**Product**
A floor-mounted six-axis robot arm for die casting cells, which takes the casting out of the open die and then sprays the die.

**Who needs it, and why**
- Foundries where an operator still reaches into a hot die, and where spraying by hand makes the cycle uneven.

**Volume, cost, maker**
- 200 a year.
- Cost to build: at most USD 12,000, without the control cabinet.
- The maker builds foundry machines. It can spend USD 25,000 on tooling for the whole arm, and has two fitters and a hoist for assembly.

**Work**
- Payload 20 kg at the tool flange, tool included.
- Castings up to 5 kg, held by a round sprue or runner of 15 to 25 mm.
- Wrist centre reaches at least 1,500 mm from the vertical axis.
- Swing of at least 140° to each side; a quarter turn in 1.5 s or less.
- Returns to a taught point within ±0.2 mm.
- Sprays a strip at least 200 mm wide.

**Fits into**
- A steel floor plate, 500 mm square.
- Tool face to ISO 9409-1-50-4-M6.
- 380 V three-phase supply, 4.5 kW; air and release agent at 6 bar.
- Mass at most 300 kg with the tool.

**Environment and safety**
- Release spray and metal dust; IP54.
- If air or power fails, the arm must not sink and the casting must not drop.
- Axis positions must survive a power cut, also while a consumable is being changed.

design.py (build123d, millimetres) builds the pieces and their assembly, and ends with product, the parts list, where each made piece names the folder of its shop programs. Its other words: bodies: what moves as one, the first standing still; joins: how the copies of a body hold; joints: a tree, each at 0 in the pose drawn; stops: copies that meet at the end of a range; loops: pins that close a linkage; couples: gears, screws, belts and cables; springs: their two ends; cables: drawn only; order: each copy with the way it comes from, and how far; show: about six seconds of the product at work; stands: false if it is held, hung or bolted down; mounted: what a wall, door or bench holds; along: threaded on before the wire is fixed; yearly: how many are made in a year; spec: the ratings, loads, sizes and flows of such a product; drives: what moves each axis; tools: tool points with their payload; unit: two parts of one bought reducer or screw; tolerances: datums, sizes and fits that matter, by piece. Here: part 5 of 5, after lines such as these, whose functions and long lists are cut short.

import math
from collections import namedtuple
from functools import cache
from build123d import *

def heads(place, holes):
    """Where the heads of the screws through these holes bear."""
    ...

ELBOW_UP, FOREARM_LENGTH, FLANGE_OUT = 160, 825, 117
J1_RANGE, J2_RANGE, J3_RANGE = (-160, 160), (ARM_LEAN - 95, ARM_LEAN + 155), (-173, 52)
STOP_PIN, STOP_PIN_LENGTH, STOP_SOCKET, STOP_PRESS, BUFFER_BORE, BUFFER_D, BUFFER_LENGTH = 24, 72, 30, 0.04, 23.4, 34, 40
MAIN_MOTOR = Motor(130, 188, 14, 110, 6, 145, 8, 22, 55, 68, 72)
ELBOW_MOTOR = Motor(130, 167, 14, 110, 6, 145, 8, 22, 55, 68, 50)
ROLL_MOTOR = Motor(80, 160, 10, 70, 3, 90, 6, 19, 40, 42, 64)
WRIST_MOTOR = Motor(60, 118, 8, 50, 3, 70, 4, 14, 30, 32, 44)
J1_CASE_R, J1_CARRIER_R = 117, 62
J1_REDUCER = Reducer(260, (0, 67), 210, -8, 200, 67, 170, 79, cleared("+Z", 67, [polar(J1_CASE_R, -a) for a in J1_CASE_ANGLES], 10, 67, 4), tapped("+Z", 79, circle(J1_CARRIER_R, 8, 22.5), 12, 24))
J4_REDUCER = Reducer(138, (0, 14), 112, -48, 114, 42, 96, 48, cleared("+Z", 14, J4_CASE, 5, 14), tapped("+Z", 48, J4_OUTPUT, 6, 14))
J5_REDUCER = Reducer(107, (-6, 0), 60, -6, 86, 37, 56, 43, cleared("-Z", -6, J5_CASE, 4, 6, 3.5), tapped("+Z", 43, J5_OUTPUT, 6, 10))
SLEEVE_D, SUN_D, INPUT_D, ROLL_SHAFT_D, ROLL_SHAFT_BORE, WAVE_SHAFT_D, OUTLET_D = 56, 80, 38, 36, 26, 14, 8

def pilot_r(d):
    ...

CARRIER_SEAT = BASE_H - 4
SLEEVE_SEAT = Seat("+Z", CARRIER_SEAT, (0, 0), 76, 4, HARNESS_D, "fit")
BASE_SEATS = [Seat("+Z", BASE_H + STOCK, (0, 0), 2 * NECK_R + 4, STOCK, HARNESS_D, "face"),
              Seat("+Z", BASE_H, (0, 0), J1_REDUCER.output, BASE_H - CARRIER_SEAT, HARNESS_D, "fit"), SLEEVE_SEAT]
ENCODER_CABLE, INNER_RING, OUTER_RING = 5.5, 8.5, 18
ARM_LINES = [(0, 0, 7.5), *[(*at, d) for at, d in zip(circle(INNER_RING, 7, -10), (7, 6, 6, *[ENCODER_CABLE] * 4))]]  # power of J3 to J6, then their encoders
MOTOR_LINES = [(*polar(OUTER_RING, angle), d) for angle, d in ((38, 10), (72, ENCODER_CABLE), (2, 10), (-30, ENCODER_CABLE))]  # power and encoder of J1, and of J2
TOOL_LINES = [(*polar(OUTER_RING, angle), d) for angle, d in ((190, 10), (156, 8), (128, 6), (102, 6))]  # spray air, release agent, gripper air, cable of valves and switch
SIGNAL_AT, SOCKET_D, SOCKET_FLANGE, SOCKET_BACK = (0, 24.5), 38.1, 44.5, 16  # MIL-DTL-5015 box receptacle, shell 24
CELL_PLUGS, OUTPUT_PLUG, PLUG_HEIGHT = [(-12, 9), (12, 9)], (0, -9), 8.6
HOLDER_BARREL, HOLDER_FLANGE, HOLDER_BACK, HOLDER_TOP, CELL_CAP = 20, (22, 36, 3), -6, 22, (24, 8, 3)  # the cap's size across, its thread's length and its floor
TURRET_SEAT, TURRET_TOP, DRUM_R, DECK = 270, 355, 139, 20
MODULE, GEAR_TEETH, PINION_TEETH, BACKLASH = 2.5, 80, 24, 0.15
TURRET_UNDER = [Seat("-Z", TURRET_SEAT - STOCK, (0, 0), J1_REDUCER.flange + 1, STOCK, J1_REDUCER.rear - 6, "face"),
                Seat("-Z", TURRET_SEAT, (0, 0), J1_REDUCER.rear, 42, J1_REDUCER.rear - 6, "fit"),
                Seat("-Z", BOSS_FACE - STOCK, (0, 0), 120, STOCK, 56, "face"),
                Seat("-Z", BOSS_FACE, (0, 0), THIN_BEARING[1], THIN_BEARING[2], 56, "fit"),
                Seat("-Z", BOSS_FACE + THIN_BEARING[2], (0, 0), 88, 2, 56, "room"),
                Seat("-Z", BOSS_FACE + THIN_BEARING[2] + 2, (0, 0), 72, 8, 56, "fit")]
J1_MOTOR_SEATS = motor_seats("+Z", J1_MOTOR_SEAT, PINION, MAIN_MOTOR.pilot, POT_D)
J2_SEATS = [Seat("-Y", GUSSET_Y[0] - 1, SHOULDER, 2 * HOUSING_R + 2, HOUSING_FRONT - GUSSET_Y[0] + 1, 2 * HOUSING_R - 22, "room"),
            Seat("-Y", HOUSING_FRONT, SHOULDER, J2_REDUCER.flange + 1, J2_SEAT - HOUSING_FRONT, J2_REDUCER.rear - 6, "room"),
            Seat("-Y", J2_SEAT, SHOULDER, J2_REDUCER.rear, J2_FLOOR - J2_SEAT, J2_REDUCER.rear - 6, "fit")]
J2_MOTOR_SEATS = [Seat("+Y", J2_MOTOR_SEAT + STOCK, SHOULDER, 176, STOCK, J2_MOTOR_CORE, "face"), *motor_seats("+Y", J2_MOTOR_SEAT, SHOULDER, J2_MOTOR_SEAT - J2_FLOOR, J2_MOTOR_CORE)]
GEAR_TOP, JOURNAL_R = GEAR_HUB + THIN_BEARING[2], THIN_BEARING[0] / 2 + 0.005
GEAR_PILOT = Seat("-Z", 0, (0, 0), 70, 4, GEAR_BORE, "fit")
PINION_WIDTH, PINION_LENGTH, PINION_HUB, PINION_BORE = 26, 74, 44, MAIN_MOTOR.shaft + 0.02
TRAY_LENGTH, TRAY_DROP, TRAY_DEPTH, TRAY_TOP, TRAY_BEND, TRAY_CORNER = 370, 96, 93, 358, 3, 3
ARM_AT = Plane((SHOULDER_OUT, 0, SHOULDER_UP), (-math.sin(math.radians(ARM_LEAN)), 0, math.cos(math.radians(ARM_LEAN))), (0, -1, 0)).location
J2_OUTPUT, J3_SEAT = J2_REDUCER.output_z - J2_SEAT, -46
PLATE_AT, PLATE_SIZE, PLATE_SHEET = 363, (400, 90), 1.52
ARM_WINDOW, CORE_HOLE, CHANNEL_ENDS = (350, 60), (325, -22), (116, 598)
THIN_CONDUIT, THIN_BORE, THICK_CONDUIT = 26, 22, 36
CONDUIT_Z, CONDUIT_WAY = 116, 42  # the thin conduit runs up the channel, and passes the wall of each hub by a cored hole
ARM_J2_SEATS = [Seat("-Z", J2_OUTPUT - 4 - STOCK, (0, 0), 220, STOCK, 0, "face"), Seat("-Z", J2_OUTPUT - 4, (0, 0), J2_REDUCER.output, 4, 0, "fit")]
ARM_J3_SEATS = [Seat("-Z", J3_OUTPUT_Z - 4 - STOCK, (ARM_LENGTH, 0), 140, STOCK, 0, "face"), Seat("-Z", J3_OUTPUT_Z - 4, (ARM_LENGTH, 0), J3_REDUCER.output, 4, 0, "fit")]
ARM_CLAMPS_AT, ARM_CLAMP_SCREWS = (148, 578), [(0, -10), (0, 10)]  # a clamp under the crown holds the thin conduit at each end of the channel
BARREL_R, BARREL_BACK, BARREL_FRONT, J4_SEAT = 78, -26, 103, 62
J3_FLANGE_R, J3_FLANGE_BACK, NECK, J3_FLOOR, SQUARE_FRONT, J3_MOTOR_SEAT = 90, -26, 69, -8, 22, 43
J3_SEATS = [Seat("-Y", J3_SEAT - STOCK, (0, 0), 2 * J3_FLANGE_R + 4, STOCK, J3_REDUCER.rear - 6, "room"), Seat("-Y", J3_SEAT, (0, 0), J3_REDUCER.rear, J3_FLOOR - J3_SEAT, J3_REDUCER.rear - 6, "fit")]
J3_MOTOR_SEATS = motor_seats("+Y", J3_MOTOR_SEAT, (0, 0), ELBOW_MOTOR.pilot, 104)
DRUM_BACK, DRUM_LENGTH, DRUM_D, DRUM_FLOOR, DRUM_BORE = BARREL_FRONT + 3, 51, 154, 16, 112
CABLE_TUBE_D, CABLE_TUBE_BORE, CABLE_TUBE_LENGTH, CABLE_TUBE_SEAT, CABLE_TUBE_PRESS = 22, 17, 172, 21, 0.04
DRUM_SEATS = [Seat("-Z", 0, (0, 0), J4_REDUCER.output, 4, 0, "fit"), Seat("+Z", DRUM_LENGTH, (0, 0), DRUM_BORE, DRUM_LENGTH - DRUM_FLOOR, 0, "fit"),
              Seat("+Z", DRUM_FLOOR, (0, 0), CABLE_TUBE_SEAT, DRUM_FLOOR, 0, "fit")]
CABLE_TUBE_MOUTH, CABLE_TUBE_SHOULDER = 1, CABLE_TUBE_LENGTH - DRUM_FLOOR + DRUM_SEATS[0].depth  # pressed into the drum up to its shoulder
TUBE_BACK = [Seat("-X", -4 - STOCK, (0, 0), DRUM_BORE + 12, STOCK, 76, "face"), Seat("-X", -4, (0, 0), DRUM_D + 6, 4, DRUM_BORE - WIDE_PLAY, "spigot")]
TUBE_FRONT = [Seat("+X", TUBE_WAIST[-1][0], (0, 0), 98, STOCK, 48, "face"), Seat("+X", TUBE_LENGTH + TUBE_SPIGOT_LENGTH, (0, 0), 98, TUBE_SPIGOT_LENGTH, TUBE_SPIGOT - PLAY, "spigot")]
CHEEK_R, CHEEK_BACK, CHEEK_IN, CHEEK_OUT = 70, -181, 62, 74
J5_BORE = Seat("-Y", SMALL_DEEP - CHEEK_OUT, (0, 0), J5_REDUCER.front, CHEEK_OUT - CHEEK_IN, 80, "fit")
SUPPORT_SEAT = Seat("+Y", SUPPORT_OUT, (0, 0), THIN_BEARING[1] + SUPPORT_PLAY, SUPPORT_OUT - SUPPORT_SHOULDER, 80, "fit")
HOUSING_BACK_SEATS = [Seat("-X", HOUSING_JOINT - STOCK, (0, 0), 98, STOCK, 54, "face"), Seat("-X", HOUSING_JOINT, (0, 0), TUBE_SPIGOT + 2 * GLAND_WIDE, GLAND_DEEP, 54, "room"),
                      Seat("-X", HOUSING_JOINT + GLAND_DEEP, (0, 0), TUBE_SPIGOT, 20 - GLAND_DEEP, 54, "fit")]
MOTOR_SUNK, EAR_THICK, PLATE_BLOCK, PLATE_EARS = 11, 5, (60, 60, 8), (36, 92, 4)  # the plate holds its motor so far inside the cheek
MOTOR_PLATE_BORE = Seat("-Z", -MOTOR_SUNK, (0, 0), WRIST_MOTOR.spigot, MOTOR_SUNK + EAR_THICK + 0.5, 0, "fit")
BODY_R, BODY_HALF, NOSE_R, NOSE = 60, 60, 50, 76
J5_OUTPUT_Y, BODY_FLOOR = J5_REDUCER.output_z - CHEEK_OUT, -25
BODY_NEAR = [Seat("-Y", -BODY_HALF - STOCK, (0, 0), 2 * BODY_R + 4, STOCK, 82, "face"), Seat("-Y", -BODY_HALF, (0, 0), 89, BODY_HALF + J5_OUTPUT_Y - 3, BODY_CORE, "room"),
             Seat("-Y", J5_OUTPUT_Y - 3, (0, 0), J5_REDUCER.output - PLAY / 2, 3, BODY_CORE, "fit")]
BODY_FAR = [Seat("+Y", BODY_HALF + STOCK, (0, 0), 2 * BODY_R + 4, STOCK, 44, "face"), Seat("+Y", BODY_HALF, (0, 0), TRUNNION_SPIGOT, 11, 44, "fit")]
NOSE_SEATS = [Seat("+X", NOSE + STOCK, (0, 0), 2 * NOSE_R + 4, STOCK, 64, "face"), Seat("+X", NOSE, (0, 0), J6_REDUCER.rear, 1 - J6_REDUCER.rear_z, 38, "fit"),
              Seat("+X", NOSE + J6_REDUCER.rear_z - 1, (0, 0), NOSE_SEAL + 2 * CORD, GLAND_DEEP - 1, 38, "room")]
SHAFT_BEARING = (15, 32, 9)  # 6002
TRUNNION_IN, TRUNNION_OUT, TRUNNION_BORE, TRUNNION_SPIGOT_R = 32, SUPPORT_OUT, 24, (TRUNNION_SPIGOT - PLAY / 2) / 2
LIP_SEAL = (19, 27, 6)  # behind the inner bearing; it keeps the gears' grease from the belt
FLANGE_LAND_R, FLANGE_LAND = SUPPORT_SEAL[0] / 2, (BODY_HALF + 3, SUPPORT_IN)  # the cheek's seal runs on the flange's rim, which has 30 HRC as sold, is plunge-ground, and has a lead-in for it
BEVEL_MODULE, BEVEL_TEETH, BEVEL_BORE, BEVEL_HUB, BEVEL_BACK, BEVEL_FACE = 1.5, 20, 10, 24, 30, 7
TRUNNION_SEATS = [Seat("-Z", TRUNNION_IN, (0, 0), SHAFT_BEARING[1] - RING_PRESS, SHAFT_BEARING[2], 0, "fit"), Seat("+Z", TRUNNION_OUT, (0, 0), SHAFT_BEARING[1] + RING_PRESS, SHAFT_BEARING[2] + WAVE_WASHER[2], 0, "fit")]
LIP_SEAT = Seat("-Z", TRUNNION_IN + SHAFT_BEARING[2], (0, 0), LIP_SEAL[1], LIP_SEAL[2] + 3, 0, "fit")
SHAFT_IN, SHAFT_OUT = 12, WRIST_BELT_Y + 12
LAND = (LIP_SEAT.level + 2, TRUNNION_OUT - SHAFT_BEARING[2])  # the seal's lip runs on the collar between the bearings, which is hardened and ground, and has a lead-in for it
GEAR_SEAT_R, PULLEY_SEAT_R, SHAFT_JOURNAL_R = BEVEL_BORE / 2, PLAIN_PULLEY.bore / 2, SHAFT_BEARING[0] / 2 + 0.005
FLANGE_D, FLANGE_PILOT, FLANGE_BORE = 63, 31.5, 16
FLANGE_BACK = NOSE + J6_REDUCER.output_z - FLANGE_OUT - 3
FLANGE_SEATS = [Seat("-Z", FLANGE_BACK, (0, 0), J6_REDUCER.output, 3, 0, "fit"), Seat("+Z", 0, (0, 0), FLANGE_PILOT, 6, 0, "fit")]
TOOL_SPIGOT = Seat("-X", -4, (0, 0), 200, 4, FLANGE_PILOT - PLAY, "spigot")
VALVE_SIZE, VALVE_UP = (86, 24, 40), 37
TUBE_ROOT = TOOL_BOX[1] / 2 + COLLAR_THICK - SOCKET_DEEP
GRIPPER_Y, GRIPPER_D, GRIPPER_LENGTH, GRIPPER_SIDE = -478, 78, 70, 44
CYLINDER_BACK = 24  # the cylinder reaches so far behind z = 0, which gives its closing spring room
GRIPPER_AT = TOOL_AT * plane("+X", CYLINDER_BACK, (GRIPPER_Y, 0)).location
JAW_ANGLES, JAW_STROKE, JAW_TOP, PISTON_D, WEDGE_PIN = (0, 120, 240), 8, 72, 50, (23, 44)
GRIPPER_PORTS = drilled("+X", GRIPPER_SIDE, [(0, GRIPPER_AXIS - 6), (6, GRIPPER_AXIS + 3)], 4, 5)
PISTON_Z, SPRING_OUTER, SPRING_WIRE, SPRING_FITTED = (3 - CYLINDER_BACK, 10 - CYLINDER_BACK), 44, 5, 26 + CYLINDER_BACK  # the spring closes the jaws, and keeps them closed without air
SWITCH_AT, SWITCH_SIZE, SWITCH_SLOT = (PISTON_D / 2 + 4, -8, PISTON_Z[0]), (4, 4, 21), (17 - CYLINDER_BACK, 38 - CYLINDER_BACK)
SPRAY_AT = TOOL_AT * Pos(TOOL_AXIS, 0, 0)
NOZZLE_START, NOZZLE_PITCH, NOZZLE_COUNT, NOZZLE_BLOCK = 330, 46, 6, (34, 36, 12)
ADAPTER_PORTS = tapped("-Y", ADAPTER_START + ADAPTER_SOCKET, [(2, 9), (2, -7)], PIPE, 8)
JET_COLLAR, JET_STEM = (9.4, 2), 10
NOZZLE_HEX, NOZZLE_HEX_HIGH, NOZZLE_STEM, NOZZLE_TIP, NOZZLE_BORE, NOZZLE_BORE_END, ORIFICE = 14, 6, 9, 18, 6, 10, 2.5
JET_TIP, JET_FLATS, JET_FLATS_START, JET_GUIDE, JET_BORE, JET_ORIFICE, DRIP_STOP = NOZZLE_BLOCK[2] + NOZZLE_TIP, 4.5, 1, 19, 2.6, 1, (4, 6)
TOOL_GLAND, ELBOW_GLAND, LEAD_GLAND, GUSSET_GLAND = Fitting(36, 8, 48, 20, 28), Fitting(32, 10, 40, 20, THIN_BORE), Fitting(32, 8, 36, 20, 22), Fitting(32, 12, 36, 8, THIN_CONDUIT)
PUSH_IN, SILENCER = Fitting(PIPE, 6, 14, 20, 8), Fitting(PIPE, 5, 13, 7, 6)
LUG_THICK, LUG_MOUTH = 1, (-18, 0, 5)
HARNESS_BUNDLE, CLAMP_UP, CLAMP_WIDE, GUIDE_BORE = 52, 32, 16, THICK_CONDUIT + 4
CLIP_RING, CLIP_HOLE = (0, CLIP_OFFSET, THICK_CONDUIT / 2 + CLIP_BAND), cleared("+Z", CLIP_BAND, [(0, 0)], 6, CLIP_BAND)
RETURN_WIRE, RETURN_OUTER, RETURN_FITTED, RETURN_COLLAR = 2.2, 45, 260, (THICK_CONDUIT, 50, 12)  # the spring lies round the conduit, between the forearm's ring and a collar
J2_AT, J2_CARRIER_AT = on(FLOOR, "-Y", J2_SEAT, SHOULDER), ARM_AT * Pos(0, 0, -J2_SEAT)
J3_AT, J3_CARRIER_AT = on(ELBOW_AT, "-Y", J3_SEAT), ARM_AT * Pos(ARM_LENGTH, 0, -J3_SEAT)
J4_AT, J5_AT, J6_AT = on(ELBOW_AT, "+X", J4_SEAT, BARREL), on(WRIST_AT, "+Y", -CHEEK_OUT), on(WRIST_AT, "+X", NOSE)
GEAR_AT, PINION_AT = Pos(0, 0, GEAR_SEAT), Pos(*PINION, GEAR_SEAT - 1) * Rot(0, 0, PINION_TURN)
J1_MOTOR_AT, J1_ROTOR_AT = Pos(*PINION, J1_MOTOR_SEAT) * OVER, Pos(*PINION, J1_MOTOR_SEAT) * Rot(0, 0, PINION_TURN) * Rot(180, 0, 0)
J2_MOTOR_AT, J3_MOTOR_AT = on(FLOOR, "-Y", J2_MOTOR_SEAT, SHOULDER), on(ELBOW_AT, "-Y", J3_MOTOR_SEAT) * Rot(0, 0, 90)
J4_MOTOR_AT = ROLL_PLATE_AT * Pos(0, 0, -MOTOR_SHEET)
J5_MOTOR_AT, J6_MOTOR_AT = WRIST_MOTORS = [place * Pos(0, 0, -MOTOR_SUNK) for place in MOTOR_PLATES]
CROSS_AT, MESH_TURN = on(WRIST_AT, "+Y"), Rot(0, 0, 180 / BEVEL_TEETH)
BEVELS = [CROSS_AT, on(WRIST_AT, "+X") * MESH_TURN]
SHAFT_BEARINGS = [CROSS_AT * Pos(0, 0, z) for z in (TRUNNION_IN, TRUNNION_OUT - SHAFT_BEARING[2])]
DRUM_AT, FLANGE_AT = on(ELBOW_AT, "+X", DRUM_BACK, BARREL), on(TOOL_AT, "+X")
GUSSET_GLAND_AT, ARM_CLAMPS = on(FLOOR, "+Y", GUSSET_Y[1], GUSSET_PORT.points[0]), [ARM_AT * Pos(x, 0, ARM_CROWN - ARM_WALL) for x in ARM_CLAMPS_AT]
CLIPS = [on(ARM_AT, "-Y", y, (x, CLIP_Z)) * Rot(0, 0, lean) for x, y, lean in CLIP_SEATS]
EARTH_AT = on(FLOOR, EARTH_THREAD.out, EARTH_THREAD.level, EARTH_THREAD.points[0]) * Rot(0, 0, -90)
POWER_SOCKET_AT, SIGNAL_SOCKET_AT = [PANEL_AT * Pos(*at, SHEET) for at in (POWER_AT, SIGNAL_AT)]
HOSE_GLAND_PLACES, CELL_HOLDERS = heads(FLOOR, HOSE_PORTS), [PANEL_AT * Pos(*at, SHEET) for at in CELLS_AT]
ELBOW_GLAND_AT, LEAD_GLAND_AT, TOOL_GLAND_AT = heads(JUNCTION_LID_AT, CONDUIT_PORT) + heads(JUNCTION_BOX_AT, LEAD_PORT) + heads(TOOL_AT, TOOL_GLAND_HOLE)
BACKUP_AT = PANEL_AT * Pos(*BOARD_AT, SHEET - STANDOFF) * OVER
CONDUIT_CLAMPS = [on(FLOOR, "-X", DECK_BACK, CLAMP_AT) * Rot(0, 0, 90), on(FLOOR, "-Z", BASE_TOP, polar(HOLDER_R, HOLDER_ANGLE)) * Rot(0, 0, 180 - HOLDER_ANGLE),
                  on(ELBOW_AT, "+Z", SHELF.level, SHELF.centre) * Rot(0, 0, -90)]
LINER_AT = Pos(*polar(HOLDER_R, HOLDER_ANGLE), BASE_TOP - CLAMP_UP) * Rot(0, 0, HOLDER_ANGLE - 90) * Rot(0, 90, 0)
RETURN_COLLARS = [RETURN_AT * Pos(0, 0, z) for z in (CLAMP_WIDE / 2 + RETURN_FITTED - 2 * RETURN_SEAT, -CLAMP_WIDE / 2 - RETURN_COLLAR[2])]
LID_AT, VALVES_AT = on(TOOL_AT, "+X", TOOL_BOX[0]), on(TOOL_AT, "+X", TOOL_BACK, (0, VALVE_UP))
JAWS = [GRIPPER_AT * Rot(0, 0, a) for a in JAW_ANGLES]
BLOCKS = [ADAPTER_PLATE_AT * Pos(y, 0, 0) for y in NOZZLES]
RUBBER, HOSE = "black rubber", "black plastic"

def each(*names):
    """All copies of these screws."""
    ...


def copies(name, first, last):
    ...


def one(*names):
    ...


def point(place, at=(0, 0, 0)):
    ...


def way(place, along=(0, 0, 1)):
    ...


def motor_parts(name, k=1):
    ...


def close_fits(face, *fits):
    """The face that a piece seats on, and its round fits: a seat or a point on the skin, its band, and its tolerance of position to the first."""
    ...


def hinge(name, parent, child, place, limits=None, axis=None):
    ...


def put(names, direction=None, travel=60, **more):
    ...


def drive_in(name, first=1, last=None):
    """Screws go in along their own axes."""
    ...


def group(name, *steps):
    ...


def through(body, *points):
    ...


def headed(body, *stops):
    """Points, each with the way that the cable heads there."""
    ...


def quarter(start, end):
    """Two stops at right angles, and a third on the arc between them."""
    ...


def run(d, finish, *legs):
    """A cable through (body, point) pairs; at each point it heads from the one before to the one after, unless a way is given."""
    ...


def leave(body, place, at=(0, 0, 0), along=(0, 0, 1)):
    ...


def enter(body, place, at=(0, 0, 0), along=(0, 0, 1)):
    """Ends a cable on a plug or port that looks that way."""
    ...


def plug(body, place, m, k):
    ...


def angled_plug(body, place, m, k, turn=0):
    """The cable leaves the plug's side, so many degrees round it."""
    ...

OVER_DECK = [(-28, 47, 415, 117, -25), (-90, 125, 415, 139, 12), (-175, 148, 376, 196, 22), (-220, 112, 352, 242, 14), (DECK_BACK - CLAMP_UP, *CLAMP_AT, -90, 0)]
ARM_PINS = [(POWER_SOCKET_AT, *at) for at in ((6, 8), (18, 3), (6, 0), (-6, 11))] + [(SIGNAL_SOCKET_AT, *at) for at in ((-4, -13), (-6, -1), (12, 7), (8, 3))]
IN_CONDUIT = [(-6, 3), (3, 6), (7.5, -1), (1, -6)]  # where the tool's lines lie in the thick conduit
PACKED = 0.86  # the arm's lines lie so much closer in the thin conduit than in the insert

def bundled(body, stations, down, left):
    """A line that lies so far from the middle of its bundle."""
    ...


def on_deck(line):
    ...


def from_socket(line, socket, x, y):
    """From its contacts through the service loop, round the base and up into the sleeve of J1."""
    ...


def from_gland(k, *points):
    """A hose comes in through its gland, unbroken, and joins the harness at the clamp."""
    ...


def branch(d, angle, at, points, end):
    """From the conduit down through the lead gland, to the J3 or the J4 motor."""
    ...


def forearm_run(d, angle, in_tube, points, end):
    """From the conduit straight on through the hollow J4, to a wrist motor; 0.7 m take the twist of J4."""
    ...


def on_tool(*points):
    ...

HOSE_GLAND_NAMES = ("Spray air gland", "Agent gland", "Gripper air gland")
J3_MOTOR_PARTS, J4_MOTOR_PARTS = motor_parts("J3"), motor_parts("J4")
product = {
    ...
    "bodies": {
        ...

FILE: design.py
        "wrist": [*one("Wrist body", "J5 flexspline", "Trunnion", "Wave washer", "J5 O-ring", "Trunnion O-ring", "Cross shaft seal", "J6 O-ring", "J6 circular spline", "J6 crossed roller bearing"), "Thin bearing inner ring-2", *copies("Shaft bearing outer ring", 1, 2),
                  *copies("Hard washer", 9, 16), *each("J5 output screw", "Wrist plug", "Trunnion screw", "J6 case screw")],
        "J6 input": ["J6 wave generator-1", "Input shim-1", "Gear key-2", "Mitre gear-2", "Bevel set screw-2"],
        "J6 shaft": [*one("Cross shaft", "Gear key", "Pulley key", "Bevel shim", "Mitre gear", "Bevel set screw"), *copies("Shaft bearing inner ring", 1, 2), "Plain pulley-2", "Pulley set screw-6"],
        "J6 rotor": ["Wrist rotor-2", "Wrist pulley-2", "Pulley set screw-5"],
        "tool": [*one("Tool flange", "J6 flexspline", "Tool dowel", "Tool box", "Valve block", "Tool gland", "Lid gasket", "Tool lid", "Gripper tube", "Gripper mount", "Gripper body", "Gripper spring", "Jaw switch", "Spray tube", "Spray adapter", "Spray bar", "Adapter plate"),
                 "Exhaust O-ring-1", *copies("Silencer", 1, 2), *copies("Tube flange", 1, 2), *copies("Push-in fitting", 1, 2), *copies("Gallery O-ring", 1, 2), *[c for name in ("Jet", "Drip stop", "Nozzle block", "Nozzle O-ring", "Nozzle") for c in copies(name, 1, NOZZLE_COUNT)],
                 *each("Flange screw", "Tool screw", "Valve screw", "Lid screw", "Tube flange screw", "Gripper screw", "Adapter set screw", "Draw screw", "Gallery plug", "Adapter plate screw", "Nozzle block screw")],
        "piston": one("Gripper piston"),
        **{f"jaw {k}": [f"Gripper jaw-{k}", f"Finger-{k}", *copies("Finger screw", 2 * k - 1, 2 * k)] for k in (1, 2, 3)},
    },
    "joins": [  # dowels (m6 in H7), seals and standoffs bring their own interference, and are drawn at the size of their holes
        *[[c, "Connector panel-1", "press"] for c in copies("Standoff", 1, 4)], *[[f"Drip stop-{k + 1}", f"Jet-{k + 1}", "press"] for k in range(NOZZLE_COUNT)],
        *[join for k, link in enumerate(one("Base", "Lower arm", "Lower arm"), 1) for join in ([f"Stop pin-{k}", link, "press"], [f"Stop buffer-{k}", f"Stop pin-{k}", "press"])],
        ["Sleeve seal-1", "Turret-1", "press"], ["Thin bearing inner ring-1", "Centre gear-1", "press"], ["Harness insert-1", "Turret-1", "press"], ["Harness clamp-1", "Harness liner-1", "clamp"],
        ["J4 seal-1", "Elbow housing-1", "press"], ["Cable tube-1", "Roll drum-1", "press"], ["Thin bearing inner ring-2", "Trunnion-1", "press"], ["Cross shaft seal-1", "Trunnion-1", "press"],
        *[[c, "Cross shaft-1", "press"] for c in copies("Shaft bearing inner ring", 1, 2)], ["Shaft bearing outer ring-1", "Trunnion-1", "press"], ["Tool dowel-1", "Tool flange-1", "press"],
        ["Housing dowel-1", "Forearm tube-1", "press"], ["J5 seal-1", "Wrist housing-1", "press"], ["Return ring-1", "Return spring-1", "clamp"], ["Return collar-1", "Return spring-1", "clamp"], ["Jaw switch-1", "Gripper body-1", "clamp"],
        ["Gripper tube-1", "Tube flange-1", "weld"], ["Gripper tube-1", "Gripper mount-1", "weld"], ["Spray tube-1", "Tube flange-2", "weld"],  # TIG fillets
    ],
    "joints": [
        hinge("J1", "base", "turret", GEAR_AT, J1_RANGE), hinge("J1 gear", "turret", "J1 gear", GEAR_AT), hinge("J1 rotor", "turret", "J1 rotor", PINION_AT),
        hinge("J2", "turret", "lower arm", J2_AT, J2_RANGE, [0, 1, 0]), hinge("J2 rotor", "turret", "J2 rotor", J2_MOTOR_AT, None, [0, 1, 0]),
        hinge("J3", "lower arm", "elbow", J3_AT, J3_RANGE, [0, 1, 0]), hinge("J3 rotor", "elbow", "J3 rotor", J3_MOTOR_AT, None, [0, 1, 0]),
        # The wrist's ranges are the bare robot's. With this tool the controller keeps J5 within 120 degrees while the tool is level and within 95 once J6 turns it,
        # and J6 within the 180 each way that the tool conduit follows. That conduit glides in its two rings: J4 draws up to 0.1 m from the bow over the elbow, which has 0.3 m to give,
        # and the wrist up to 0.2 m against the return spring, which takes it back
        hinge("J4", "elbow", "forearm", J4_AT, (-180, 180)), hinge("J4 input", "elbow", "J4 input", J4_AT), hinge("J4 rotor", "elbow", "J4 rotor", J4_MOTOR_AT),
        hinge("J5", "forearm", "wrist", CROSS_AT, (-125, 125)), hinge("J5 input", "forearm", "J5 input", J5_AT), hinge("J5 rotor", "forearm", "J5 rotor", J5_MOTOR_AT, None, [0, 1, 0]),
        hinge("J6", "wrist", "tool", J6_AT, (-360, 360)), hinge("J6 input", "wrist", "J6 input", J6_AT), hinge("J6 shaft", "wrist", "J6 shaft", SHAFT_BEARINGS[0]), hinge("J6 rotor", "forearm", "J6 rotor", J6_MOTOR_AT),
        {"name": "grip", "type": "slide", "on": "tool", "moves": "piston", "at": point(GRIPPER_AT, (0, 0, sum(PISTON_Z) / 2)), "axis": way(GRIPPER_AT), "range": [0, JAW_STROKE]},
        *[{"name": f"jaw {k + 1}", "type": "slide", "on": "tool", "moves": f"jaw {k + 1}", "at": point(place, (0, 24, 62)), "axis": way(place, (0, 1, 0)), "range": [0, JAW_STROKE]} for k, place in enumerate(JAWS)],
    ],
    "loops": [{"between": [f"jaw {k + 1}", "piston"], "type": "slot", "at": point(place, (0, *WEDGE_PIN)), "axis": way(place, (1, 0, 0)), "along": way(place, (0, -math.sqrt(0.5), math.sqrt(0.5)))} for k, place in enumerate(JAWS)],
    "stops": [{"joint": "grip", "at": at, "between": one("Gripper piston", "Gripper body")} for at in (0, JAW_STROKE)],
    "springs": [{"copy": "Gripper spring-1", "from": ["tool", point(GRIPPER_AT, (0, 0, PISTON_Z[1] + SPRING_FITTED))], "to": ["piston", point(GRIPPER_AT, (0, 0, PISTON_Z[1]))]}],
    "couples": [
        {"follows": "J1 gear", "drive": "J1", "ratio": -36, "between": one("J1 reducer sun gear", "J1 reducer carrier"), "unit": True},
        {"follows": "J1 rotor", "drive": "J1 gear", "ratio": -GEAR_TEETH / PINION_TEETH, "between": one("J1 pinion", "Centre gear")},
        {"follows": "J2 rotor", "drive": "J2", "ratio": 161, "between": one("J2 input gear", "J2 reducer carrier"), "unit": True},
        {"follows": "J3 rotor", "drive": "J3", "ratio": -105, "between": one("J3 input gear", "J3 reducer carrier"), "unit": True},
        {"follows": "J4 input", "drive": "J4", "ratio": -87, "between": one("J4 input shaft", "J4 reducer carrier"), "unit": True},
        *[{"follows": f"{axis} input", "drive": axis, "ratio": ratio, "between": one(f"{axis} wave generator", f"{axis} flexspline"), "unit": True} for axis, ratio in (("J5", -80), ("J6", -50))],
        {"follows": "J4 rotor", "drive": "J4 input", "between": one("J4 motor pulley", "J4 pulley"), "belt": "J4 belt-1"},
        {"follows": "J5 rotor", "drive": "J5 input", "between": ["Wrist pulley-1", "Plain pulley-1"], "belt": "J5 belt-1"},
        {"follows": "J6 shaft", "drive": "J6 input", "ratio": -1, "between": ["Mitre gear-1", "Mitre gear-2"]},
        {"follows": "J6 rotor", "drive": "J6 shaft", "between": ["Wrist pulley-2", "Plain pulley-2"], "belt": "J6 belt-1"},
    ],
    "drives": [
        {"joint": "J1", "by": ["Main motor-1", "Main rotor-1"], "rated": 900, "peak": 2450, "speed": 148, "brake": True},
        {"joint": "J2", "by": ["Main motor-2", "Main rotor-2"], "rated": 1225, "peak": 3060, "speed": 109, "brake": True},
        {"joint": "J3", "by": one("J3 motor", "J3 rotor"), "rated": 410, "peak": 1030, "speed": 172, "brake": True},
        {"joint": "J4", "by": one("J4 motor", "J4 rotor"), "rated": 141, "peak": 350, "speed": 300, "brake": True},
        {"joint": "J5", "by": ["Wrist motor-1", "Wrist rotor-1"], "rated": 74, "peak": 175, "speed": 300, "brake": True},
        {"joint": "J6", "by": ["Wrist motor-2", "Wrist rotor-2"], "rated": 33, "peak": 73, "speed": 375, "brake": True, "with": "J5"},
        {"joint": "grip", "by": one("Gripper body", "Gripper piston"), "rated": 1000, "peak": 1080, "speed": 80},
    ],
    "tools": [{"on": "Tool flange-1", "at": point(FLANGE_AT), "payload_kg": 20}],  # the bare robot's, with this tool's 8 kg in it; in the gripper, 478 off the axis, J6's rated torque holds a casting of 6 kg
    # Rails, all from the cabinet, whose cables end at the two sockets:
    #   motor power, 3 x 380 V from six drives, 8 A a phase at the mains; 24 V 4 A for the brakes; 5 V 1 A for the encoders; 24 V 0.4 A for the valves and the jaw switch;
    #   3.6 V from two cells through the backup board, which keeps the encoders' turn counts. Spray air, release agent and gripper air come at 6 bar, each by its own hose,
    #   which has no joint from the supply to the valves in the tool.
    # Drives 1 and 2 (8 A, 24 A for a second): power socket, 4 x 1.5 mm2 and a brake pair, to the J1 and J2 motors; their encoders: signal socket, 3 screened pairs each.
    # Drives 3 (4.5 A, 14 A peak, 1 mm2), 4 (2.5 A, 0.75 mm2), 5 and 6 (1.5 A, 0.5 mm2) with their brake pairs: screened robot cables of 7.5, 7, 6 and 6; their encoders: four of 5.5. They fill 62% of the arm's
    #   26 x 22 conduit, and run unbroken from the sockets to the motors. They are drawn in with their crimped contacts bare, and get their plugs' housings afterwards.
    # Poles of the power socket: 40 A for the nine phases of J1 to J3; 16 A for the nine of J4 to J6 and for a brake pair to each axis; earth on its frame. The cabinet has the breakers and fuses.
    # Earth: from the power socket to the base's own screw, and by each motor's fourth core to the link that carries it; the lower arm has only sheathed cable in conduit, the tool only 24 V.
    # Valves and jaw switch: four outputs and two inputs of the cabinet, signal socket, one cable with the three hoses in the tool conduit. Without air or power the check valve and the spring keep the grip.
    # The stop buttons are on cabinet and pendant; their two channels take the torque off all drives and let the brakes fall.
    # Lines that run inside a conduit are drawn to where they enter it and from where they leave it, without the conduits' end seals and the cable ties
    "cables": [
        *[run(d, RUBBER, from_socket((x, y), *pin), quarter(on_deck((x, y)), enter("turret", GUSSET_GLAND_AT, (PACKED * x, -PACKED * y, 0)))) for (x, y, d), pin in zip(ARM_LINES, ARM_PINS)],
        *[run(line[2], RUBBER, from_socket(line, *pin), on_deck(line), through("turret", *points), end) for line, (pin, points, end) in zip(MOTOR_LINES, (
            ((POWER_SOCKET_AT, 20, -9), [(11, 63, 433), (-22, 177, 468), (-85, 205, 485)], plug("turret", J1_MOTOR_AT, MAIN_MOTOR, 0)),
            ((SIGNAL_SOCKET_AT, -12, -7), [(-5, 56, 428), (-48, 141, 479), (-96, 156, 510)], plug("turret", J1_MOTOR_AT, MAIN_MOTOR, 1)),
            ((POWER_SOCKET_AT, 31, -11), [(31, 43, 434), (68, 165, 505), (109, 212, 582)], angled_plug("turret", J2_MOTOR_AT, MAIN_MOTOR, 0, 225)),
            ((SIGNAL_SOCKET_AT, 14, -2), [(33, 30, 435), (94, 194, 498), (128, 232, 559)], angled_plug("turret", J2_MOTOR_AT, MAIN_MOTOR, 1, 225))))],
        # The thin conduit is clamped at both ends of the arm's channel. Its lower loop winds about J2; its upper loop, 1.6 m long, passes behind the arm and follows J3 through all its range.
        run(THIN_CONDUIT, RUBBER, enter("turret", GUSSET_GLAND_AT), enter("turret", GUSSET_GLAND_AT, (0, 0, -GUSSET_GLAND.stem)),
            headed("turret", ((19, -130, 392), (0.63, -0.77, -0.14)), ((162, -186, 376), (0.95, 0.1, 0.29))), headed("lower arm", ((230, -170, 447), (0.24, 0.18, 0.95)), ((194, -141, 555), (-0.74, 0.33, 0.58))),
            *[leave("lower arm", ARM_AT, (x, 0, CONDUIT_Z), (1, 0, 0)) for x in (CHANNEL_ENDS[0], ARM_CLAMPS_AT[1] + CLAMP_WIDE / 2)],
            headed("lower arm", ((-106, -132, 1094), (-0.02, -0.49, 0.87)), ((114, -319, 1140), (0.9, -0.21, -0.39)), ((208, -278, 1059), (0.28, 0.7, -0.65)), ((110, -75, 904), (-0.65, 0.66, -0.39)),
                   ((-32, -2, 873), (-0.97, 0.21, 0.11))),
            headed("elbow", ((-319, 8, 1041), (-0.52, 0.05, 0.85)), ((-338, 0, 1230), (0.55, -0.14, 0.82))), enter("elbow", ELBOW_GLAND_AT, (0, 0, ELBOW_GLAND.height))),
        branch(ARM_LINES[0][2], None, (0, 6.8), [(-214, 16, 1163), (-278, 87, 1133), (-283, 129, 1121)], plug("elbow", J3_MOTOR_AT, ELBOW_MOTOR, 0)),
        branch(ENCODER_CABLE, 219, (-7.5, 0.5), [(-217, 14, 1170), (-250, 117, 1148), (-243, 164, 1130)], plug("elbow", J3_MOTOR_AT, ELBOW_MOTOR, 1)),
        branch(ARM_LINES[1][2], 270, (0, -0.5), [(-216, 22, 1174), (-242, 78, 1199), (-259, 119, 1253), (-270, 125, 1301)], angled_plug("elbow", J4_MOTOR_AT, ROLL_MOTOR, 0)),
        branch(ENCODER_CABLE, 321, (7.5, 0.5), [(-229, 37, 1181), (-265, 98, 1226), (-283, 119, 1276), (-294, 108, 1313)], angled_plug("elbow", J4_MOTOR_AT, ROLL_MOTOR, 1)),
        forearm_run(ARM_LINES[2][2], 13, 295, [(-277, -3, -12)], plug("forearm", J6_MOTOR_AT, WRIST_MOTOR, 0)),
        forearm_run(ENCODER_CABLE, 64, 25, [(-264, 8, 12), (-216, 15, 33), (-182, 31, 34)], plug("forearm", J5_MOTOR_AT, WRIST_MOTOR, 1)),
        forearm_run(ARM_LINES[3][2], 116, 115, [(-259, 2, 18), (-217, 5, 33), (-188, 12, 36)], plug("forearm", J5_MOTOR_AT, WRIST_MOTOR, 0)),
        forearm_run(ENCODER_CABLE, 167, 205, [(-255, -12, 0), (-219, -36, -21)], plug("forearm", J6_MOTOR_AT, WRIST_MOTOR, 1)),
        run(3.6, "#9acd32 plastic", leave("base", POWER_SOCKET_AT, (-35, -7, -SOCKET_BACK), (0, 0, -1)), through("base", (-139, 24, 91), (-101, -12, 77), (-84, -53, 87), (-80, -76, 120), (-82, -56, 153)),
            enter("base", EARTH_AT, LUG_MOUTH, (-1, 0, 0))),
        *[run(2, "red plastic", leave("base", holder, (0, 0, HOLDER_BACK), (0, 0, -1)), through("base", *points), enter("base", BACKUP_AT, (*at, PLUG_HEIGHT)))
          for holder, at, points in zip(CELL_HOLDERS, CELL_PLUGS, ([(-180, 30, 160), (-168, -2, 169), (-166, -43, 166)], [(-176, 50, 157), (-161, -4, 166), (-165, -27, 164)]))],
        run(3, RUBBER, leave("base", BACKUP_AT, (*OUTPUT_PLUG, PLUG_HEIGHT)), through("base", (-167, -41, 151), (-166, -14, 163)), enter("base", SIGNAL_SOCKET_AT, (2, 11, -SOCKET_BACK), (0, 0, -1))),
        *[run(line[2], finish, start, on_deck(line), bundled("turret", OVER_DECK, *at)) for line, at, finish, start in zip(TOOL_LINES, IN_CONDUIT, (HOSE, HOSE, HOSE, RUBBER), (
            from_gland(0, (-164, 44, 146), (-122, 36, 140)), from_gland(1, (-163, 49, 124), (-115, 47, 143)), from_gland(2, (-144, 58, 135), (-111, 55, 141)), from_socket(TOOL_LINES[3], SIGNAL_SOCKET_AT, -12, 7)))],
        # The thick conduit: the turret's clamp, the tray, two clips on the arm, a ring on the elbow, the return unit on the forearm, the tool's gland.
        run(THICK_CONDUIT, RUBBER, bundled("turret", OVER_DECK[-1:], 0, 0), headed("turret", ((-229, -40, 350), (0.05, -0.97, 0.25)), ((-165, -175, 399), (0.78, -0.61, 0.14)), ((10, -226, TRAY_TOP + 18.5), (1, 0, 0))),
            headed("lower arm", ((189, -209, 486), (0.48, 0.19, 0.86)), ((177, -150, 753), (-0.44, 0.15, 0.89))), *[leave("lower arm", clip, CLIP_RING, (1, 0, 0)) for clip in CLIPS],
            headed("lower arm", ((-30, -172, 1043), (-0.86, -0.23, 0.45)), ((-232, -140, 1120), (-0.79, 0.55, 0.26))),
            headed("elbow", ((-406, 17, 1261), (-0.01, 0.48, 0.88)), ((-386, 51, 1320), (0.54, 0.44, 0.72)), (point(CONDUIT_CLAMPS[2], (0, 0, CLAMP_UP)), (1, 0, -0.08))),
            headed("forearm", ((2, 97, 1327), (0.92, -0.1, -0.38))), *[enter("forearm", at, (0, 0, RETURN_COLLAR[2] / 2)) for at in RETURN_COLLARS],
            headed("forearm", ((540, 75, 1153), (0.82, -0.1, -0.56))), headed("tool", ((778, 8, 1082), (0.85, -0.35, 0.39)), ((835, -15, 1137), (0.46, -0.17, 0.87))), enter("tool", TOOL_GLAND_AT, (0, 0, TOOL_GLAND.height))),
        *[run(d, finish, *[enter("tool", TOOL_GLAND_AT, (x, y, z)) for z in (TOOL_GLAND.height, -4)], enter("tool", VALVES_AT, (port, -VALVE_SIZE[1] / 2, up), (0, -1, 0)))
          for (_, _, d), finish, x, y, port, up in zip(TOOL_LINES, (HOSE, HOSE, HOSE, RUBBER), (0, -6, 0, 7), (-7.5, 2, 8, 3), (24, 8, -24, -8), (12, 12, 12, 35))],
        run(3, RUBBER, leave("tool", VALVES_AT, (-31.5, -6, 34), (-1, 0, 0)), on_tool((40, -48, 23), (38, -65, -1), (38, -TUBE_ROOT - 20, -7)),
            quarter(enter("tool", GRIPPER_AT, (GRIPPER_SIDE - 3, SWITCH_AT[1], SWITCH_SLOT[1] - 2), (1, 0, 0)), enter("tool", GRIPPER_AT * Pos(SWITCH_AT), (0, 0, SWITCH_SIZE[2])))),
        *[run(4, HOSE, leave("tool", VALVES_AT, (port, -VALVE_SIZE[1] / 2, 26), (0, -1, 0)), on_tool(*points, (at[1] + CYLINDER_BACK, -TUBE_ROOT - 20, at[0])), enter("tool", GRIPPER_AT, (GRIPPER_SIDE, *at), (1, 0, 0)))
          for port, at, points in zip((-24, -8), GRIPPER_PORTS.points, ([(34, -31, 9), (34, -48, 1)], [(38, -25, 4), (43, -67, 6)]))],
        *[run(8, HOSE, leave("tool", VALVES_AT, (port, -VALVE_SIZE[1] / 2, up), (0, -1, 0)), on_tool(*points), enter("tool", place, (0, 0, PUSH_IN.height)))
          for port, up, points, place in zip((24, 8), (28, 32), ([(36, 33, 3), (37, 55, -7), (38, 100, -1)], [(41, 17, 3), (44, 40, -7), (47, 101, 0)]), heads(SPRAY_AT, ADAPTER_PORTS))],
    ],
    "order": [
        group("connector panel", put("Connector panel-1"), put(copies("Standoff", 1, 4), "-X"), put(one("Power socket", "Signal socket"), "-X"), drive_in("Power socket screw"), drive_in("Socket screw"),
              put("Backup board-1", "+X"), drive_in("Board screw"), put(copies("Cell holder", 1, 2), "-X"), drive_in("Cell holder screw"), put("Panel gasket-1", "+X")),
        group("J1 drive", put([*one("J1 reducer case", "J1 reducer carrier", "J1 reducer sun gear"), *copies("J1 main bearing", 1, 2)]), put("J1 O-ring-1", "+Z"), put("Centre gear-1", "+Z"),
              drive_in("Centre gear screw"), put(one("Thin bearing inner ring", "Thin bearing outer ring"), "+Z")),
        group("turret", put("Turret-1"), put("Sleeve seal-1", "-Z", 100), put("Gusset gland-1", "+Y", 40), put("@J1 drive", "-Z", 100), drive_in("J1 case screw")),
        group("harness clamp", put("Harness clamp-1"), put("Harness liner-1", way(LINER_AT))),
        group("pedestal", put("Base-1"), put("Earth lug-1", "-Z"), drive_in("Earth screw"), put("@harness clamp", "-Z"), drive_in("Conduit clamp screw", 3, 4), *[put(one(name), "+Y") for name in HOSE_GLAND_NAMES],
              drive_in("Grease plug", 4, 4), put("Stop pin-1", "+Z"), put("Stop buffer-1", "+Z"), put("Port O-ring-1", "+Z"), put("Cable sleeve-1", "+Z"), put("Sleeve O-ring-1", "+Z", 180),
              put("@turret", "+Z", 200), drive_in("J1 carrier screw"), put("Harness insert-1", "+Z"), put("@connector panel", "-X"), drive_in("Panel screw")),
        put("@pedestal"), *[put(copies("Floor bolt", k, k + 1), "+Z") for k in (1, 3, 5, 7)], put(copies("Backup cell", 1, 2), "-X"), put(copies("Cell cap", 1, 2), "-X"),
        group("J1 motor", put([*motor_parts("Main", 1), "Main rotor-1"]), put("Motor O-ring-1", "-Z", 80), put("J1 pinion-1", "-Z", 80), drive_in("Pinion set screw")),
        put("@J1 motor", "+Z", 300), drive_in("Motor screw", 1, 4), drive_in("Grease plug", 1, 1),
        group("J2 drive", put([*one("J2 reducer case", "J2 reducer carrier"), *copies("J2 main bearing", 1, 2)]), put("J2 O-ring-1", "+Y")),
        put("@J2 drive", "-Y", 150), drive_in("J2 case screw"),
        group("J2 motor", put([*motor_parts("Main", 2), "Main rotor-2"]), put("Motor O-ring-2", "-Y", 80), put("J2 input gear-1", "-Y", 80), drive_in("Input set screw", 1, 1)),
        put("@J2 motor", "+Y", 120), drive_in("Motor screw", 5, 8), drive_in("Grease plug", 2, 2),
        group("lower arm", put("Lower arm-1"), *[put(copies(name, 2, 3), "+Y") for name in ("Stop pin", "Stop buffer", "Port O-ring")],
              drive_in("Grease plug", 5, 6), drive_in("Blanking screw")),
        put("@lower arm", "-Y", 120), drive_in("J2 carrier screw"),
        group("J3 drive", put([*one("J3 reducer case", "J3 reducer carrier"), *copies("J3 main bearing", 1, 2)]), put("J3 O-ring-1", "+Y")),
        group("J3 motor", put([*J3_MOTOR_PARTS, "J3 rotor-1"]), put("Motor O-ring-3", "-Y", 80), put("J3 input gear-1", "-Y", 80), drive_in("Input set screw", 2, 2)),
        group("J4 motor", put([*J4_MOTOR_PARTS, "J4 rotor-1"]), put("J4 motor plate-1", "+X"), drive_in("J4 motor screw"), put("J4 motor pulley-1", "+X"), drive_in("Pulley set screw", 2, 2)),
        group("J4 drive", put([*one("J4 reducer case", "J4 reducer carrier", "J4 input shaft"), *copies("J4 main bearing", 1, 2)]), put("J4 pulley-1", "-X"), drive_in("Pulley set screw", 1, 1)),
        group("junction box", put("Junction box-1"), put("Junction gasket-1", "+X")),
        group("junction lid", put("Junction lid-1"), put("Elbow gland-1", "-X"), put("Junction lid gasket-1", "+X")),
        group("roll drum", put("Roll drum-1"), put("Cable tube-1", "-X")),
        group("elbow", put("Elbow housing-1"), put("@J3 drive", "-Y", 100), drive_in("J3 case screw"), put("@J3 motor", "+Y", 120), drive_in("Motor screw", 9, 12), drive_in("Grease plug", 3, 3), drive_in("Barrel plug"),
              put("@J4 drive", "+X", 160), drive_in("J4 case screw"), put("J4 belt-1", in_place="wound"),  # hung between the flanges of its pulley
              put("Cover gasket-1", "-X"), put("Rear cover-1", "-X"), drive_in("Rear cover screw"), put("J4 plate O-ring-1", "-X"),
              put("@J4 motor", "-X"), put(copies("J4 motor washer", 1, 2), path=[[-15, 0, 0], [0, 0, 80]]), put(copies("J4 motor washer", 3, 4), "-X", 170), drive_in("J4 plate screw, thread lock"),  # its plain pulley enters the slack belt, and it is slid outward
              put("J4 seal-1", "+X"), put("@roll drum", "+X", 200), put(copies("Hard washer", 1, 8), "+X"), drive_in("Drum screw"), put("@junction box", "-X"), drive_in("Junction box screw"),
              put("Lead gland-1", path=[[0, 0, -12], [-80, 0, 0]])),
        put("@elbow", "+Y", 60), drive_in("J3 carrier screw"),
        *[group(f"J{k + 4} motor", put([*motor_parts("Wrist", k), f"Wrist rotor-{k}"]), put(f"Motor plate-{k}", out), drive_in("Wrist motor screw", 4 * k - 3, 4 * k), put(f"Wrist pulley-{k}", out),
                drive_in("Pulley set screw", 2 * k + 1, 2 * k + 1)) for k, out in ((1, "-Y"), (2, "+Y"))],
        group("J5 drive", put(one("J5 circular spline", "J5 flexspline", "J5 crossed roller bearing", "J5 wave generator")), put("J5 case O-ring-1", "+Y"), put("Plain pulley-1", "-Y"), drive_in("Pulley set screw", 4, 4)),
        group("J6 drive", put(one("J6 circular spline", "J6 flexspline", "J6 crossed roller bearing", "J6 wave generator")), put("Input shim-1", "-X"), put("Gear key-2", way(BEVELS[1], (1, 0, 0))), put("Mitre gear-2", "-X"), drive_in("Bevel set screw", 2, 2)),
        group("trunnion", put("Trunnion-1"), put("Trunnion O-ring-1", "-Y"), put("Cross shaft seal-1", "-Y"), put("Cross shaft-1", "+Y", 100), put(["Shaft bearing inner ring-1", "Shaft bearing outer ring-1"], "-Y"), put("Wave washer-1", "+Y"), put(["Shaft bearing inner ring-2", "Shaft bearing outer ring-2"], "+Y"),
              put("Bevel shim-1", "-Y"), put(one("Gear key", "Pulley key"), "+X"), put("Mitre gear-1", "-Y"), drive_in("Bevel set screw", 1, 1), put("Plain pulley-2", "+Y"), drive_in("Pulley set screw", 6, 6)),
        group("wrist body", put("Wrist body-1"), put("J5 O-ring-1", "-Y"), put("J6 O-ring-1", "+X"), drive_in("Wrist plug", 1, 1), drive_in("Wrist plug", 2, 2)),
        group("tool flange", put("Tool flange-1"), put("Tool dowel-1", "+X")),  # pressed with the flange's back on an anvil, so that the J6 bearing takes none of the force
        group("forearm", put("Forearm tube-1"), put("Housing dowel-1", "+X"), put("Housing O-ring-1", "+X"), put("Wrist housing-1", "+X"), drive_in("Housing screw"), put("J5 seal-1", "+Y"), put("@J5 motor", "-Y", 140),
              put(copies("Motor plate washer", 1, 4), "-Y"), drive_in("Motor plate screw, thread lock", 1, 4), put("@J6 motor", "+Y", 140), put(copies("Motor plate washer", 5, 8), "+Y"),
              drive_in("Motor plate screw, thread lock", 5, 8), put("Window gasket-1", "+X", 200), put("Window cover-1", "+X", 200), drive_in("Window screw"), put("@wrist body", "+X", 160), put("@J5 drive", "-Y"), drive_in("J5 case screw, thread lock"),
              put(copies("Hard washer", 9, 16), "+Y", 120), drive_in("J5 output screw"), put("@trunnion", "+Y", 100), drive_in("Trunnion screw"), put(["Thin bearing inner ring-2", "Thin bearing outer ring-2"], "+Y"),
              put("@J6 drive", "+X", 100), drive_in("J6 case screw"),  # the screws of the J5 case and of the trunnion are torqued last, once J5 has been turned through its range and runs free
              put(one("J5 belt", "J6 belt"), in_place="wound"),  # hung on the motor's pulley and slid over the plain one, with the plate slid forward; then tensioned
              put("@tool flange", "+X"), drive_in("Flange screw")),
        put("@forearm", "+X"), *[drive_in("Forearm screw", k, k) for k in range(1, 9)],
        # The harness is drawn in, its plugs' housings are put on, and the covers are shut
        *[put(f"Arm clamp-{k + 1}", path=[way(ARM_AT, (0, 0, -1)), way(ARM_AT, (PLATE_AT - x, 0, 0)), way(ARM_AT, (0, 0, 80))]) for k, x in enumerate(ARM_CLAMPS_AT)], drive_in("Arm clamp screw"),
        put("Name plate-1", "-Y"), drive_in("Name plate screw, thread lock"), put("@junction lid", "-X"), drive_in("Junction lid screw"),
        put("Side gasket-1", "-Y"), put("Side cover-1", "-Y"), drive_in("Side cover screw", 1, 12), put("Side gasket-2", "+Y"), put("Side cover-2", "+Y"), drive_in("Side cover screw", 13, 24),
        put("Hose tray-1", "-Y"), drive_in("Tray screw, thread lock"), put("Conduit clamp-1", "-X"), drive_in("Conduit clamp screw", 1, 2), put(copies("Conduit clip", 1, 2), way(CLIPS[0])), drive_in("Clip screw, thread lock"),
        put("Conduit guide-1", "+Z"), drive_in("Conduit clamp screw", 5, 6), put([*one("Return ring", "Return spring"), *copies("Return collar", 1, 2)], "+Y"), drive_in("Return unit screw"),
        group("gripper", put([*one("Gripper body", "Gripper piston", "Gripper spring"), *copies("Gripper jaw", 1, 3)]), put("Jaw switch-1", path=[way(GRIPPER_AT, (0, 0, SWITCH_SLOT[0] - SWITCH_AT[2])), [0, 60, 0]]), put(copies("Finger", 1, 3), "+X"), drive_in("Finger screw")),
        group("gripper arm", put("Gripper tube-1"), put("Tube flange-1", "+Y"), put("Gripper mount-1", "-Y"), put("@gripper", "-Y"), drive_in("Gripper screw")),
        group("spray arm", put("Spray tube-1"), put("Tube flange-2", "-Y")),
        *[group(f"jet {k + 1}", put(f"Jet-{k + 1}"), put(f"Drip stop-{k + 1}", "-X")) for k in range(NOZZLE_COUNT)],
        group("spray head", put("Spray adapter-1"), put(copies("Gallery O-ring", 1, 2), "+Y"), put("Spray bar-1", "+Y"), drive_in("Draw screw"), put(copies("Push-in fitting", 1, 2), "-Y"), drive_in("Gallery plug"), put("Adapter plate-1", "+X"),
              drive_in("Adapter plate screw"), *[put(f"@jet {k + 1}", "+X") for k in range(NOZZLE_COUNT)],
              put(copies("Nozzle O-ring", 1, NOZZLE_COUNT), "+X"), put(copies("Nozzle block", 1, NOZZLE_COUNT), "+X"), put(copies("Nozzle", 1, NOZZLE_COUNT), "+X"), drive_in("Nozzle block screw")),  # each block finds its place on its jet
        group("tool", put("Tool box-1"), put(copies("Silencer", 1, 2), "-X"), put("Exhaust O-ring-1", "+X", 100), put("Valve block-1", "+X", 100), drive_in("Valve screw"), put("Tool gland-1", "-Z"), put("@gripper arm", "-Y"), put("@spray arm", "+Y"),
              *[drive_in("Tube flange screw", k, k) for k in range(1, 9)], put("@spray head", "+Y"), drive_in("Adapter set screw")),
        put("@tool", "+X"), drive_in("Tool screw"), put("Lid gasket-1", "+X"), put("Tool lid-1", "+X"), drive_in("Lid screw"),
    ],
    "show": [{"move": {"J2": 45, "J3": -35, "J5": -10, "grip": JAW_STROKE}, "seconds": 1.5}, {"move": {"grip": 0}, "seconds": 0.5},
             {"move": {"J1": -70, "J2": 10, "J3": -15, "J4": 40, "J5": 45}, "seconds": 1.5}, {"move": {"J1": 25, "J2": 35, "J3": -30, "J4": 0, "J5": -20, "J6": 90, "grip": JAW_STROKE}, "seconds": 1.5},
             {"move": {"J1": 0, "J2": 0, "J3": 0, "J5": 0, "J6": 0, "grip": 0}, "seconds": 1.5}],

    "tolerances": {  # a js or JS size is drawn at the middle of its band: k6 on journals, N7 in tight seats, F7 in sliding ones
        "Base": close_fits((0, -40 - SLEEVE_SEAT.d / 2, CARRIER_SEAT), (BASE_SEATS[1], "H7"), (SLEEVE_SEAT, "H7", 0.05)),
        "Cable sleeve": close_fits((0, SLEEVE_D / 2 + 2, 0), ((0, pilot_r(SLEEVE_SEAT.d), 1.5), "js7"), ((0, SLEEVE_D / 2, 140), "h8", 0.05)),
        "Stop pin": close_fits((0, 0, 0), ((0, (STOP_PIN + STOP_PRESS) / 2, STOP_SOCKET / 2), "js6")),
        "Turret": close_fits((0, J1_CASE_R + 9, TURRET_SEAT), ((0, J1_REDUCER.rear / 2, TURRET_SEAT + 4), "H7"), (TURRET_UNDER[3], "H7", 0.04), (TURRET_UNDER[5], "H8", 0.05),
                             (J2_SEATS[2], "H7", 0.1), (J1_MOTOR_SEATS[1], "H7", 0.08), (J2_MOTOR_SEATS[2], "H7", 0.1)),
        "Centre gear": close_fits((0, GEAR_PILOT.d / 2 + 30, 0), (GEAR_PILOT, "H7"), ((0, JOURNAL_R, GEAR_TOP - 4), "js6", 0.03)),
        "J1 pinion": close_fits((0, PINION_HUB / 2 - 4, PINION_LENGTH), ((0, PINION_BORE / 2, PINION_WIDTH), "JS7")),
        "Lower arm": close_fits((0, 30, J2_OUTPUT), (ARM_J2_SEATS[1], "H7"), (ARM_J3_SEATS[1], "H7", 0.1)),
        "Elbow housing": close_fits((0, J3_SEAT, -J3_FLANGE_R + 3), (J3_SEATS[1], "H7"), ((J4_SEAT - 5, 0, ELBOW_UP + J4_REDUCER.rear / 2), "H7", 0.1), (J3_MOTOR_SEATS[1], "H7", 0.05)),
        "Roll drum": close_fits((0, CABLE_TUBE_SEAT, DRUM_SEATS[0].depth), (DRUM_SEATS[0], "H7"), (DRUM_SEATS[1], "H7", 0.05), (DRUM_SEATS[2], "H7", 0.05)),
        "Cable tube": close_fits((0, CABLE_TUBE_BORE / 2 + 1.2, CABLE_TUBE_LENGTH), ((0, (CABLE_TUBE_SEAT + CABLE_TUBE_PRESS) / 2, CABLE_TUBE_SHOULDER + 5), "js6")),
        "Forearm tube": close_fits((0, 0, DRUM_BORE / 2 + 4), (TUBE_BACK[1], "js8"), (TUBE_FRONT[1], "js7", 0.1)),
        "Wrist housing": close_fits((0, -CHEEK_OUT, J5_REDUCER.front / 2 + 14), (J5_BORE, "H6"), (SUPPORT_SEAT, "JS7", 0.02), (HOUSING_BACK_SEATS[2], "H7", 0.1)),
        "Motor plate": close_fits((0, PLATE_BLOCK[1] / 2 - 2, -MOTOR_SUNK), (MOTOR_PLATE_BORE, "H7")),
        "Wrist body": close_fits((0, J5_OUTPUT_Y, 14), (BODY_NEAR[2], "H6"), (BODY_FAR[1], "H6", 0.02), (NOSE_SEATS[1], "H7", 0.05)),
        "Trunnion": close_fits((35, 0, BODY_HALF), ((TRUNNION_SPIGOT_R, 0, BODY_HALF - 2), "js6"), ((JOURNAL_R, 0, TRUNNION_OUT - 4), "js6", 0.02), *[(seat, "JS7", 0.02) for seat in TRUNNION_SEATS], (LIP_SEAT, "H8", 0.05),
                               ((FLANGE_LAND_R, 0, sum(FLANGE_LAND) / 2), "h8", 0.05)),
        "Cross shaft": close_fits((0, SHAFT_BEARING[0] / 2 + 0.6, LIP_SEAT.level), *[((0, SHAFT_JOURNAL_R, z), "js6") for z in (TRUNNION_IN + 4, TRUNNION_OUT - 4)],
                                  ((0, GEAR_SEAT_R, BEVEL_BACK - 4), "h6"), ((0, PULLEY_SEAT_R, SHAFT_OUT - 4), "h6"), ((0, LIP_SEAL[0] / 2, LAND[0] + 4), "h8")),
        "Tool flange": close_fits((0, FLANGE_BORE / 2 + 4, FLANGE_BACK + FLANGE_SEATS[0].depth), (FLANGE_SEATS[0], "H7"), (FLANGE_SEATS[1], "H7", 0.05)),
        "Tool box": close_fits((0, 40, 0), (TOOL_SPIGOT, "js7")),
        "Nozzle": close_fits((0, NOZZLE_HEX / 2 - 1, 0), ((0, NOZZLE_BORE / 2, 0), "H7")),
        "Jet": close_fits((0, JET_COLLAR[0] / 2 - 0.6, -JET_COLLAR[1]), ((0, pilot_r(NOZZLE_BORE), JET_GUIDE / 2), "js7"), ((0, DRIP_STOP[0] / 2, 3 - JET_STEM), "H7")),
    },
    "stands": False,  # it is bolted to a floor plate, which also shuts the base from below
    "mounted": ["Base-1", *copies("Floor bolt", 1, 8)],
    "spec": {"grams": 268000, "volts": 380, "watts": 4500, "ip": 54,
             "flows": [{"of": medium, "bar": 6, "in": point(place, (0, 0, PUSH_IN.height - 1)), "out": point(BLOCKS[-1], out), "bore": bore}
                       for medium, place, out, bore in zip(("air", "release agent"), heads(SPRAY_AT, ADAPTER_PORTS), ((2.2, 0, JET_GUIDE + 2.2), (0, 0, JET_TIP - 1)), ((NOZZLE_BORE - JET_FLATS) / 2, JET_ORIFICE))]},
}
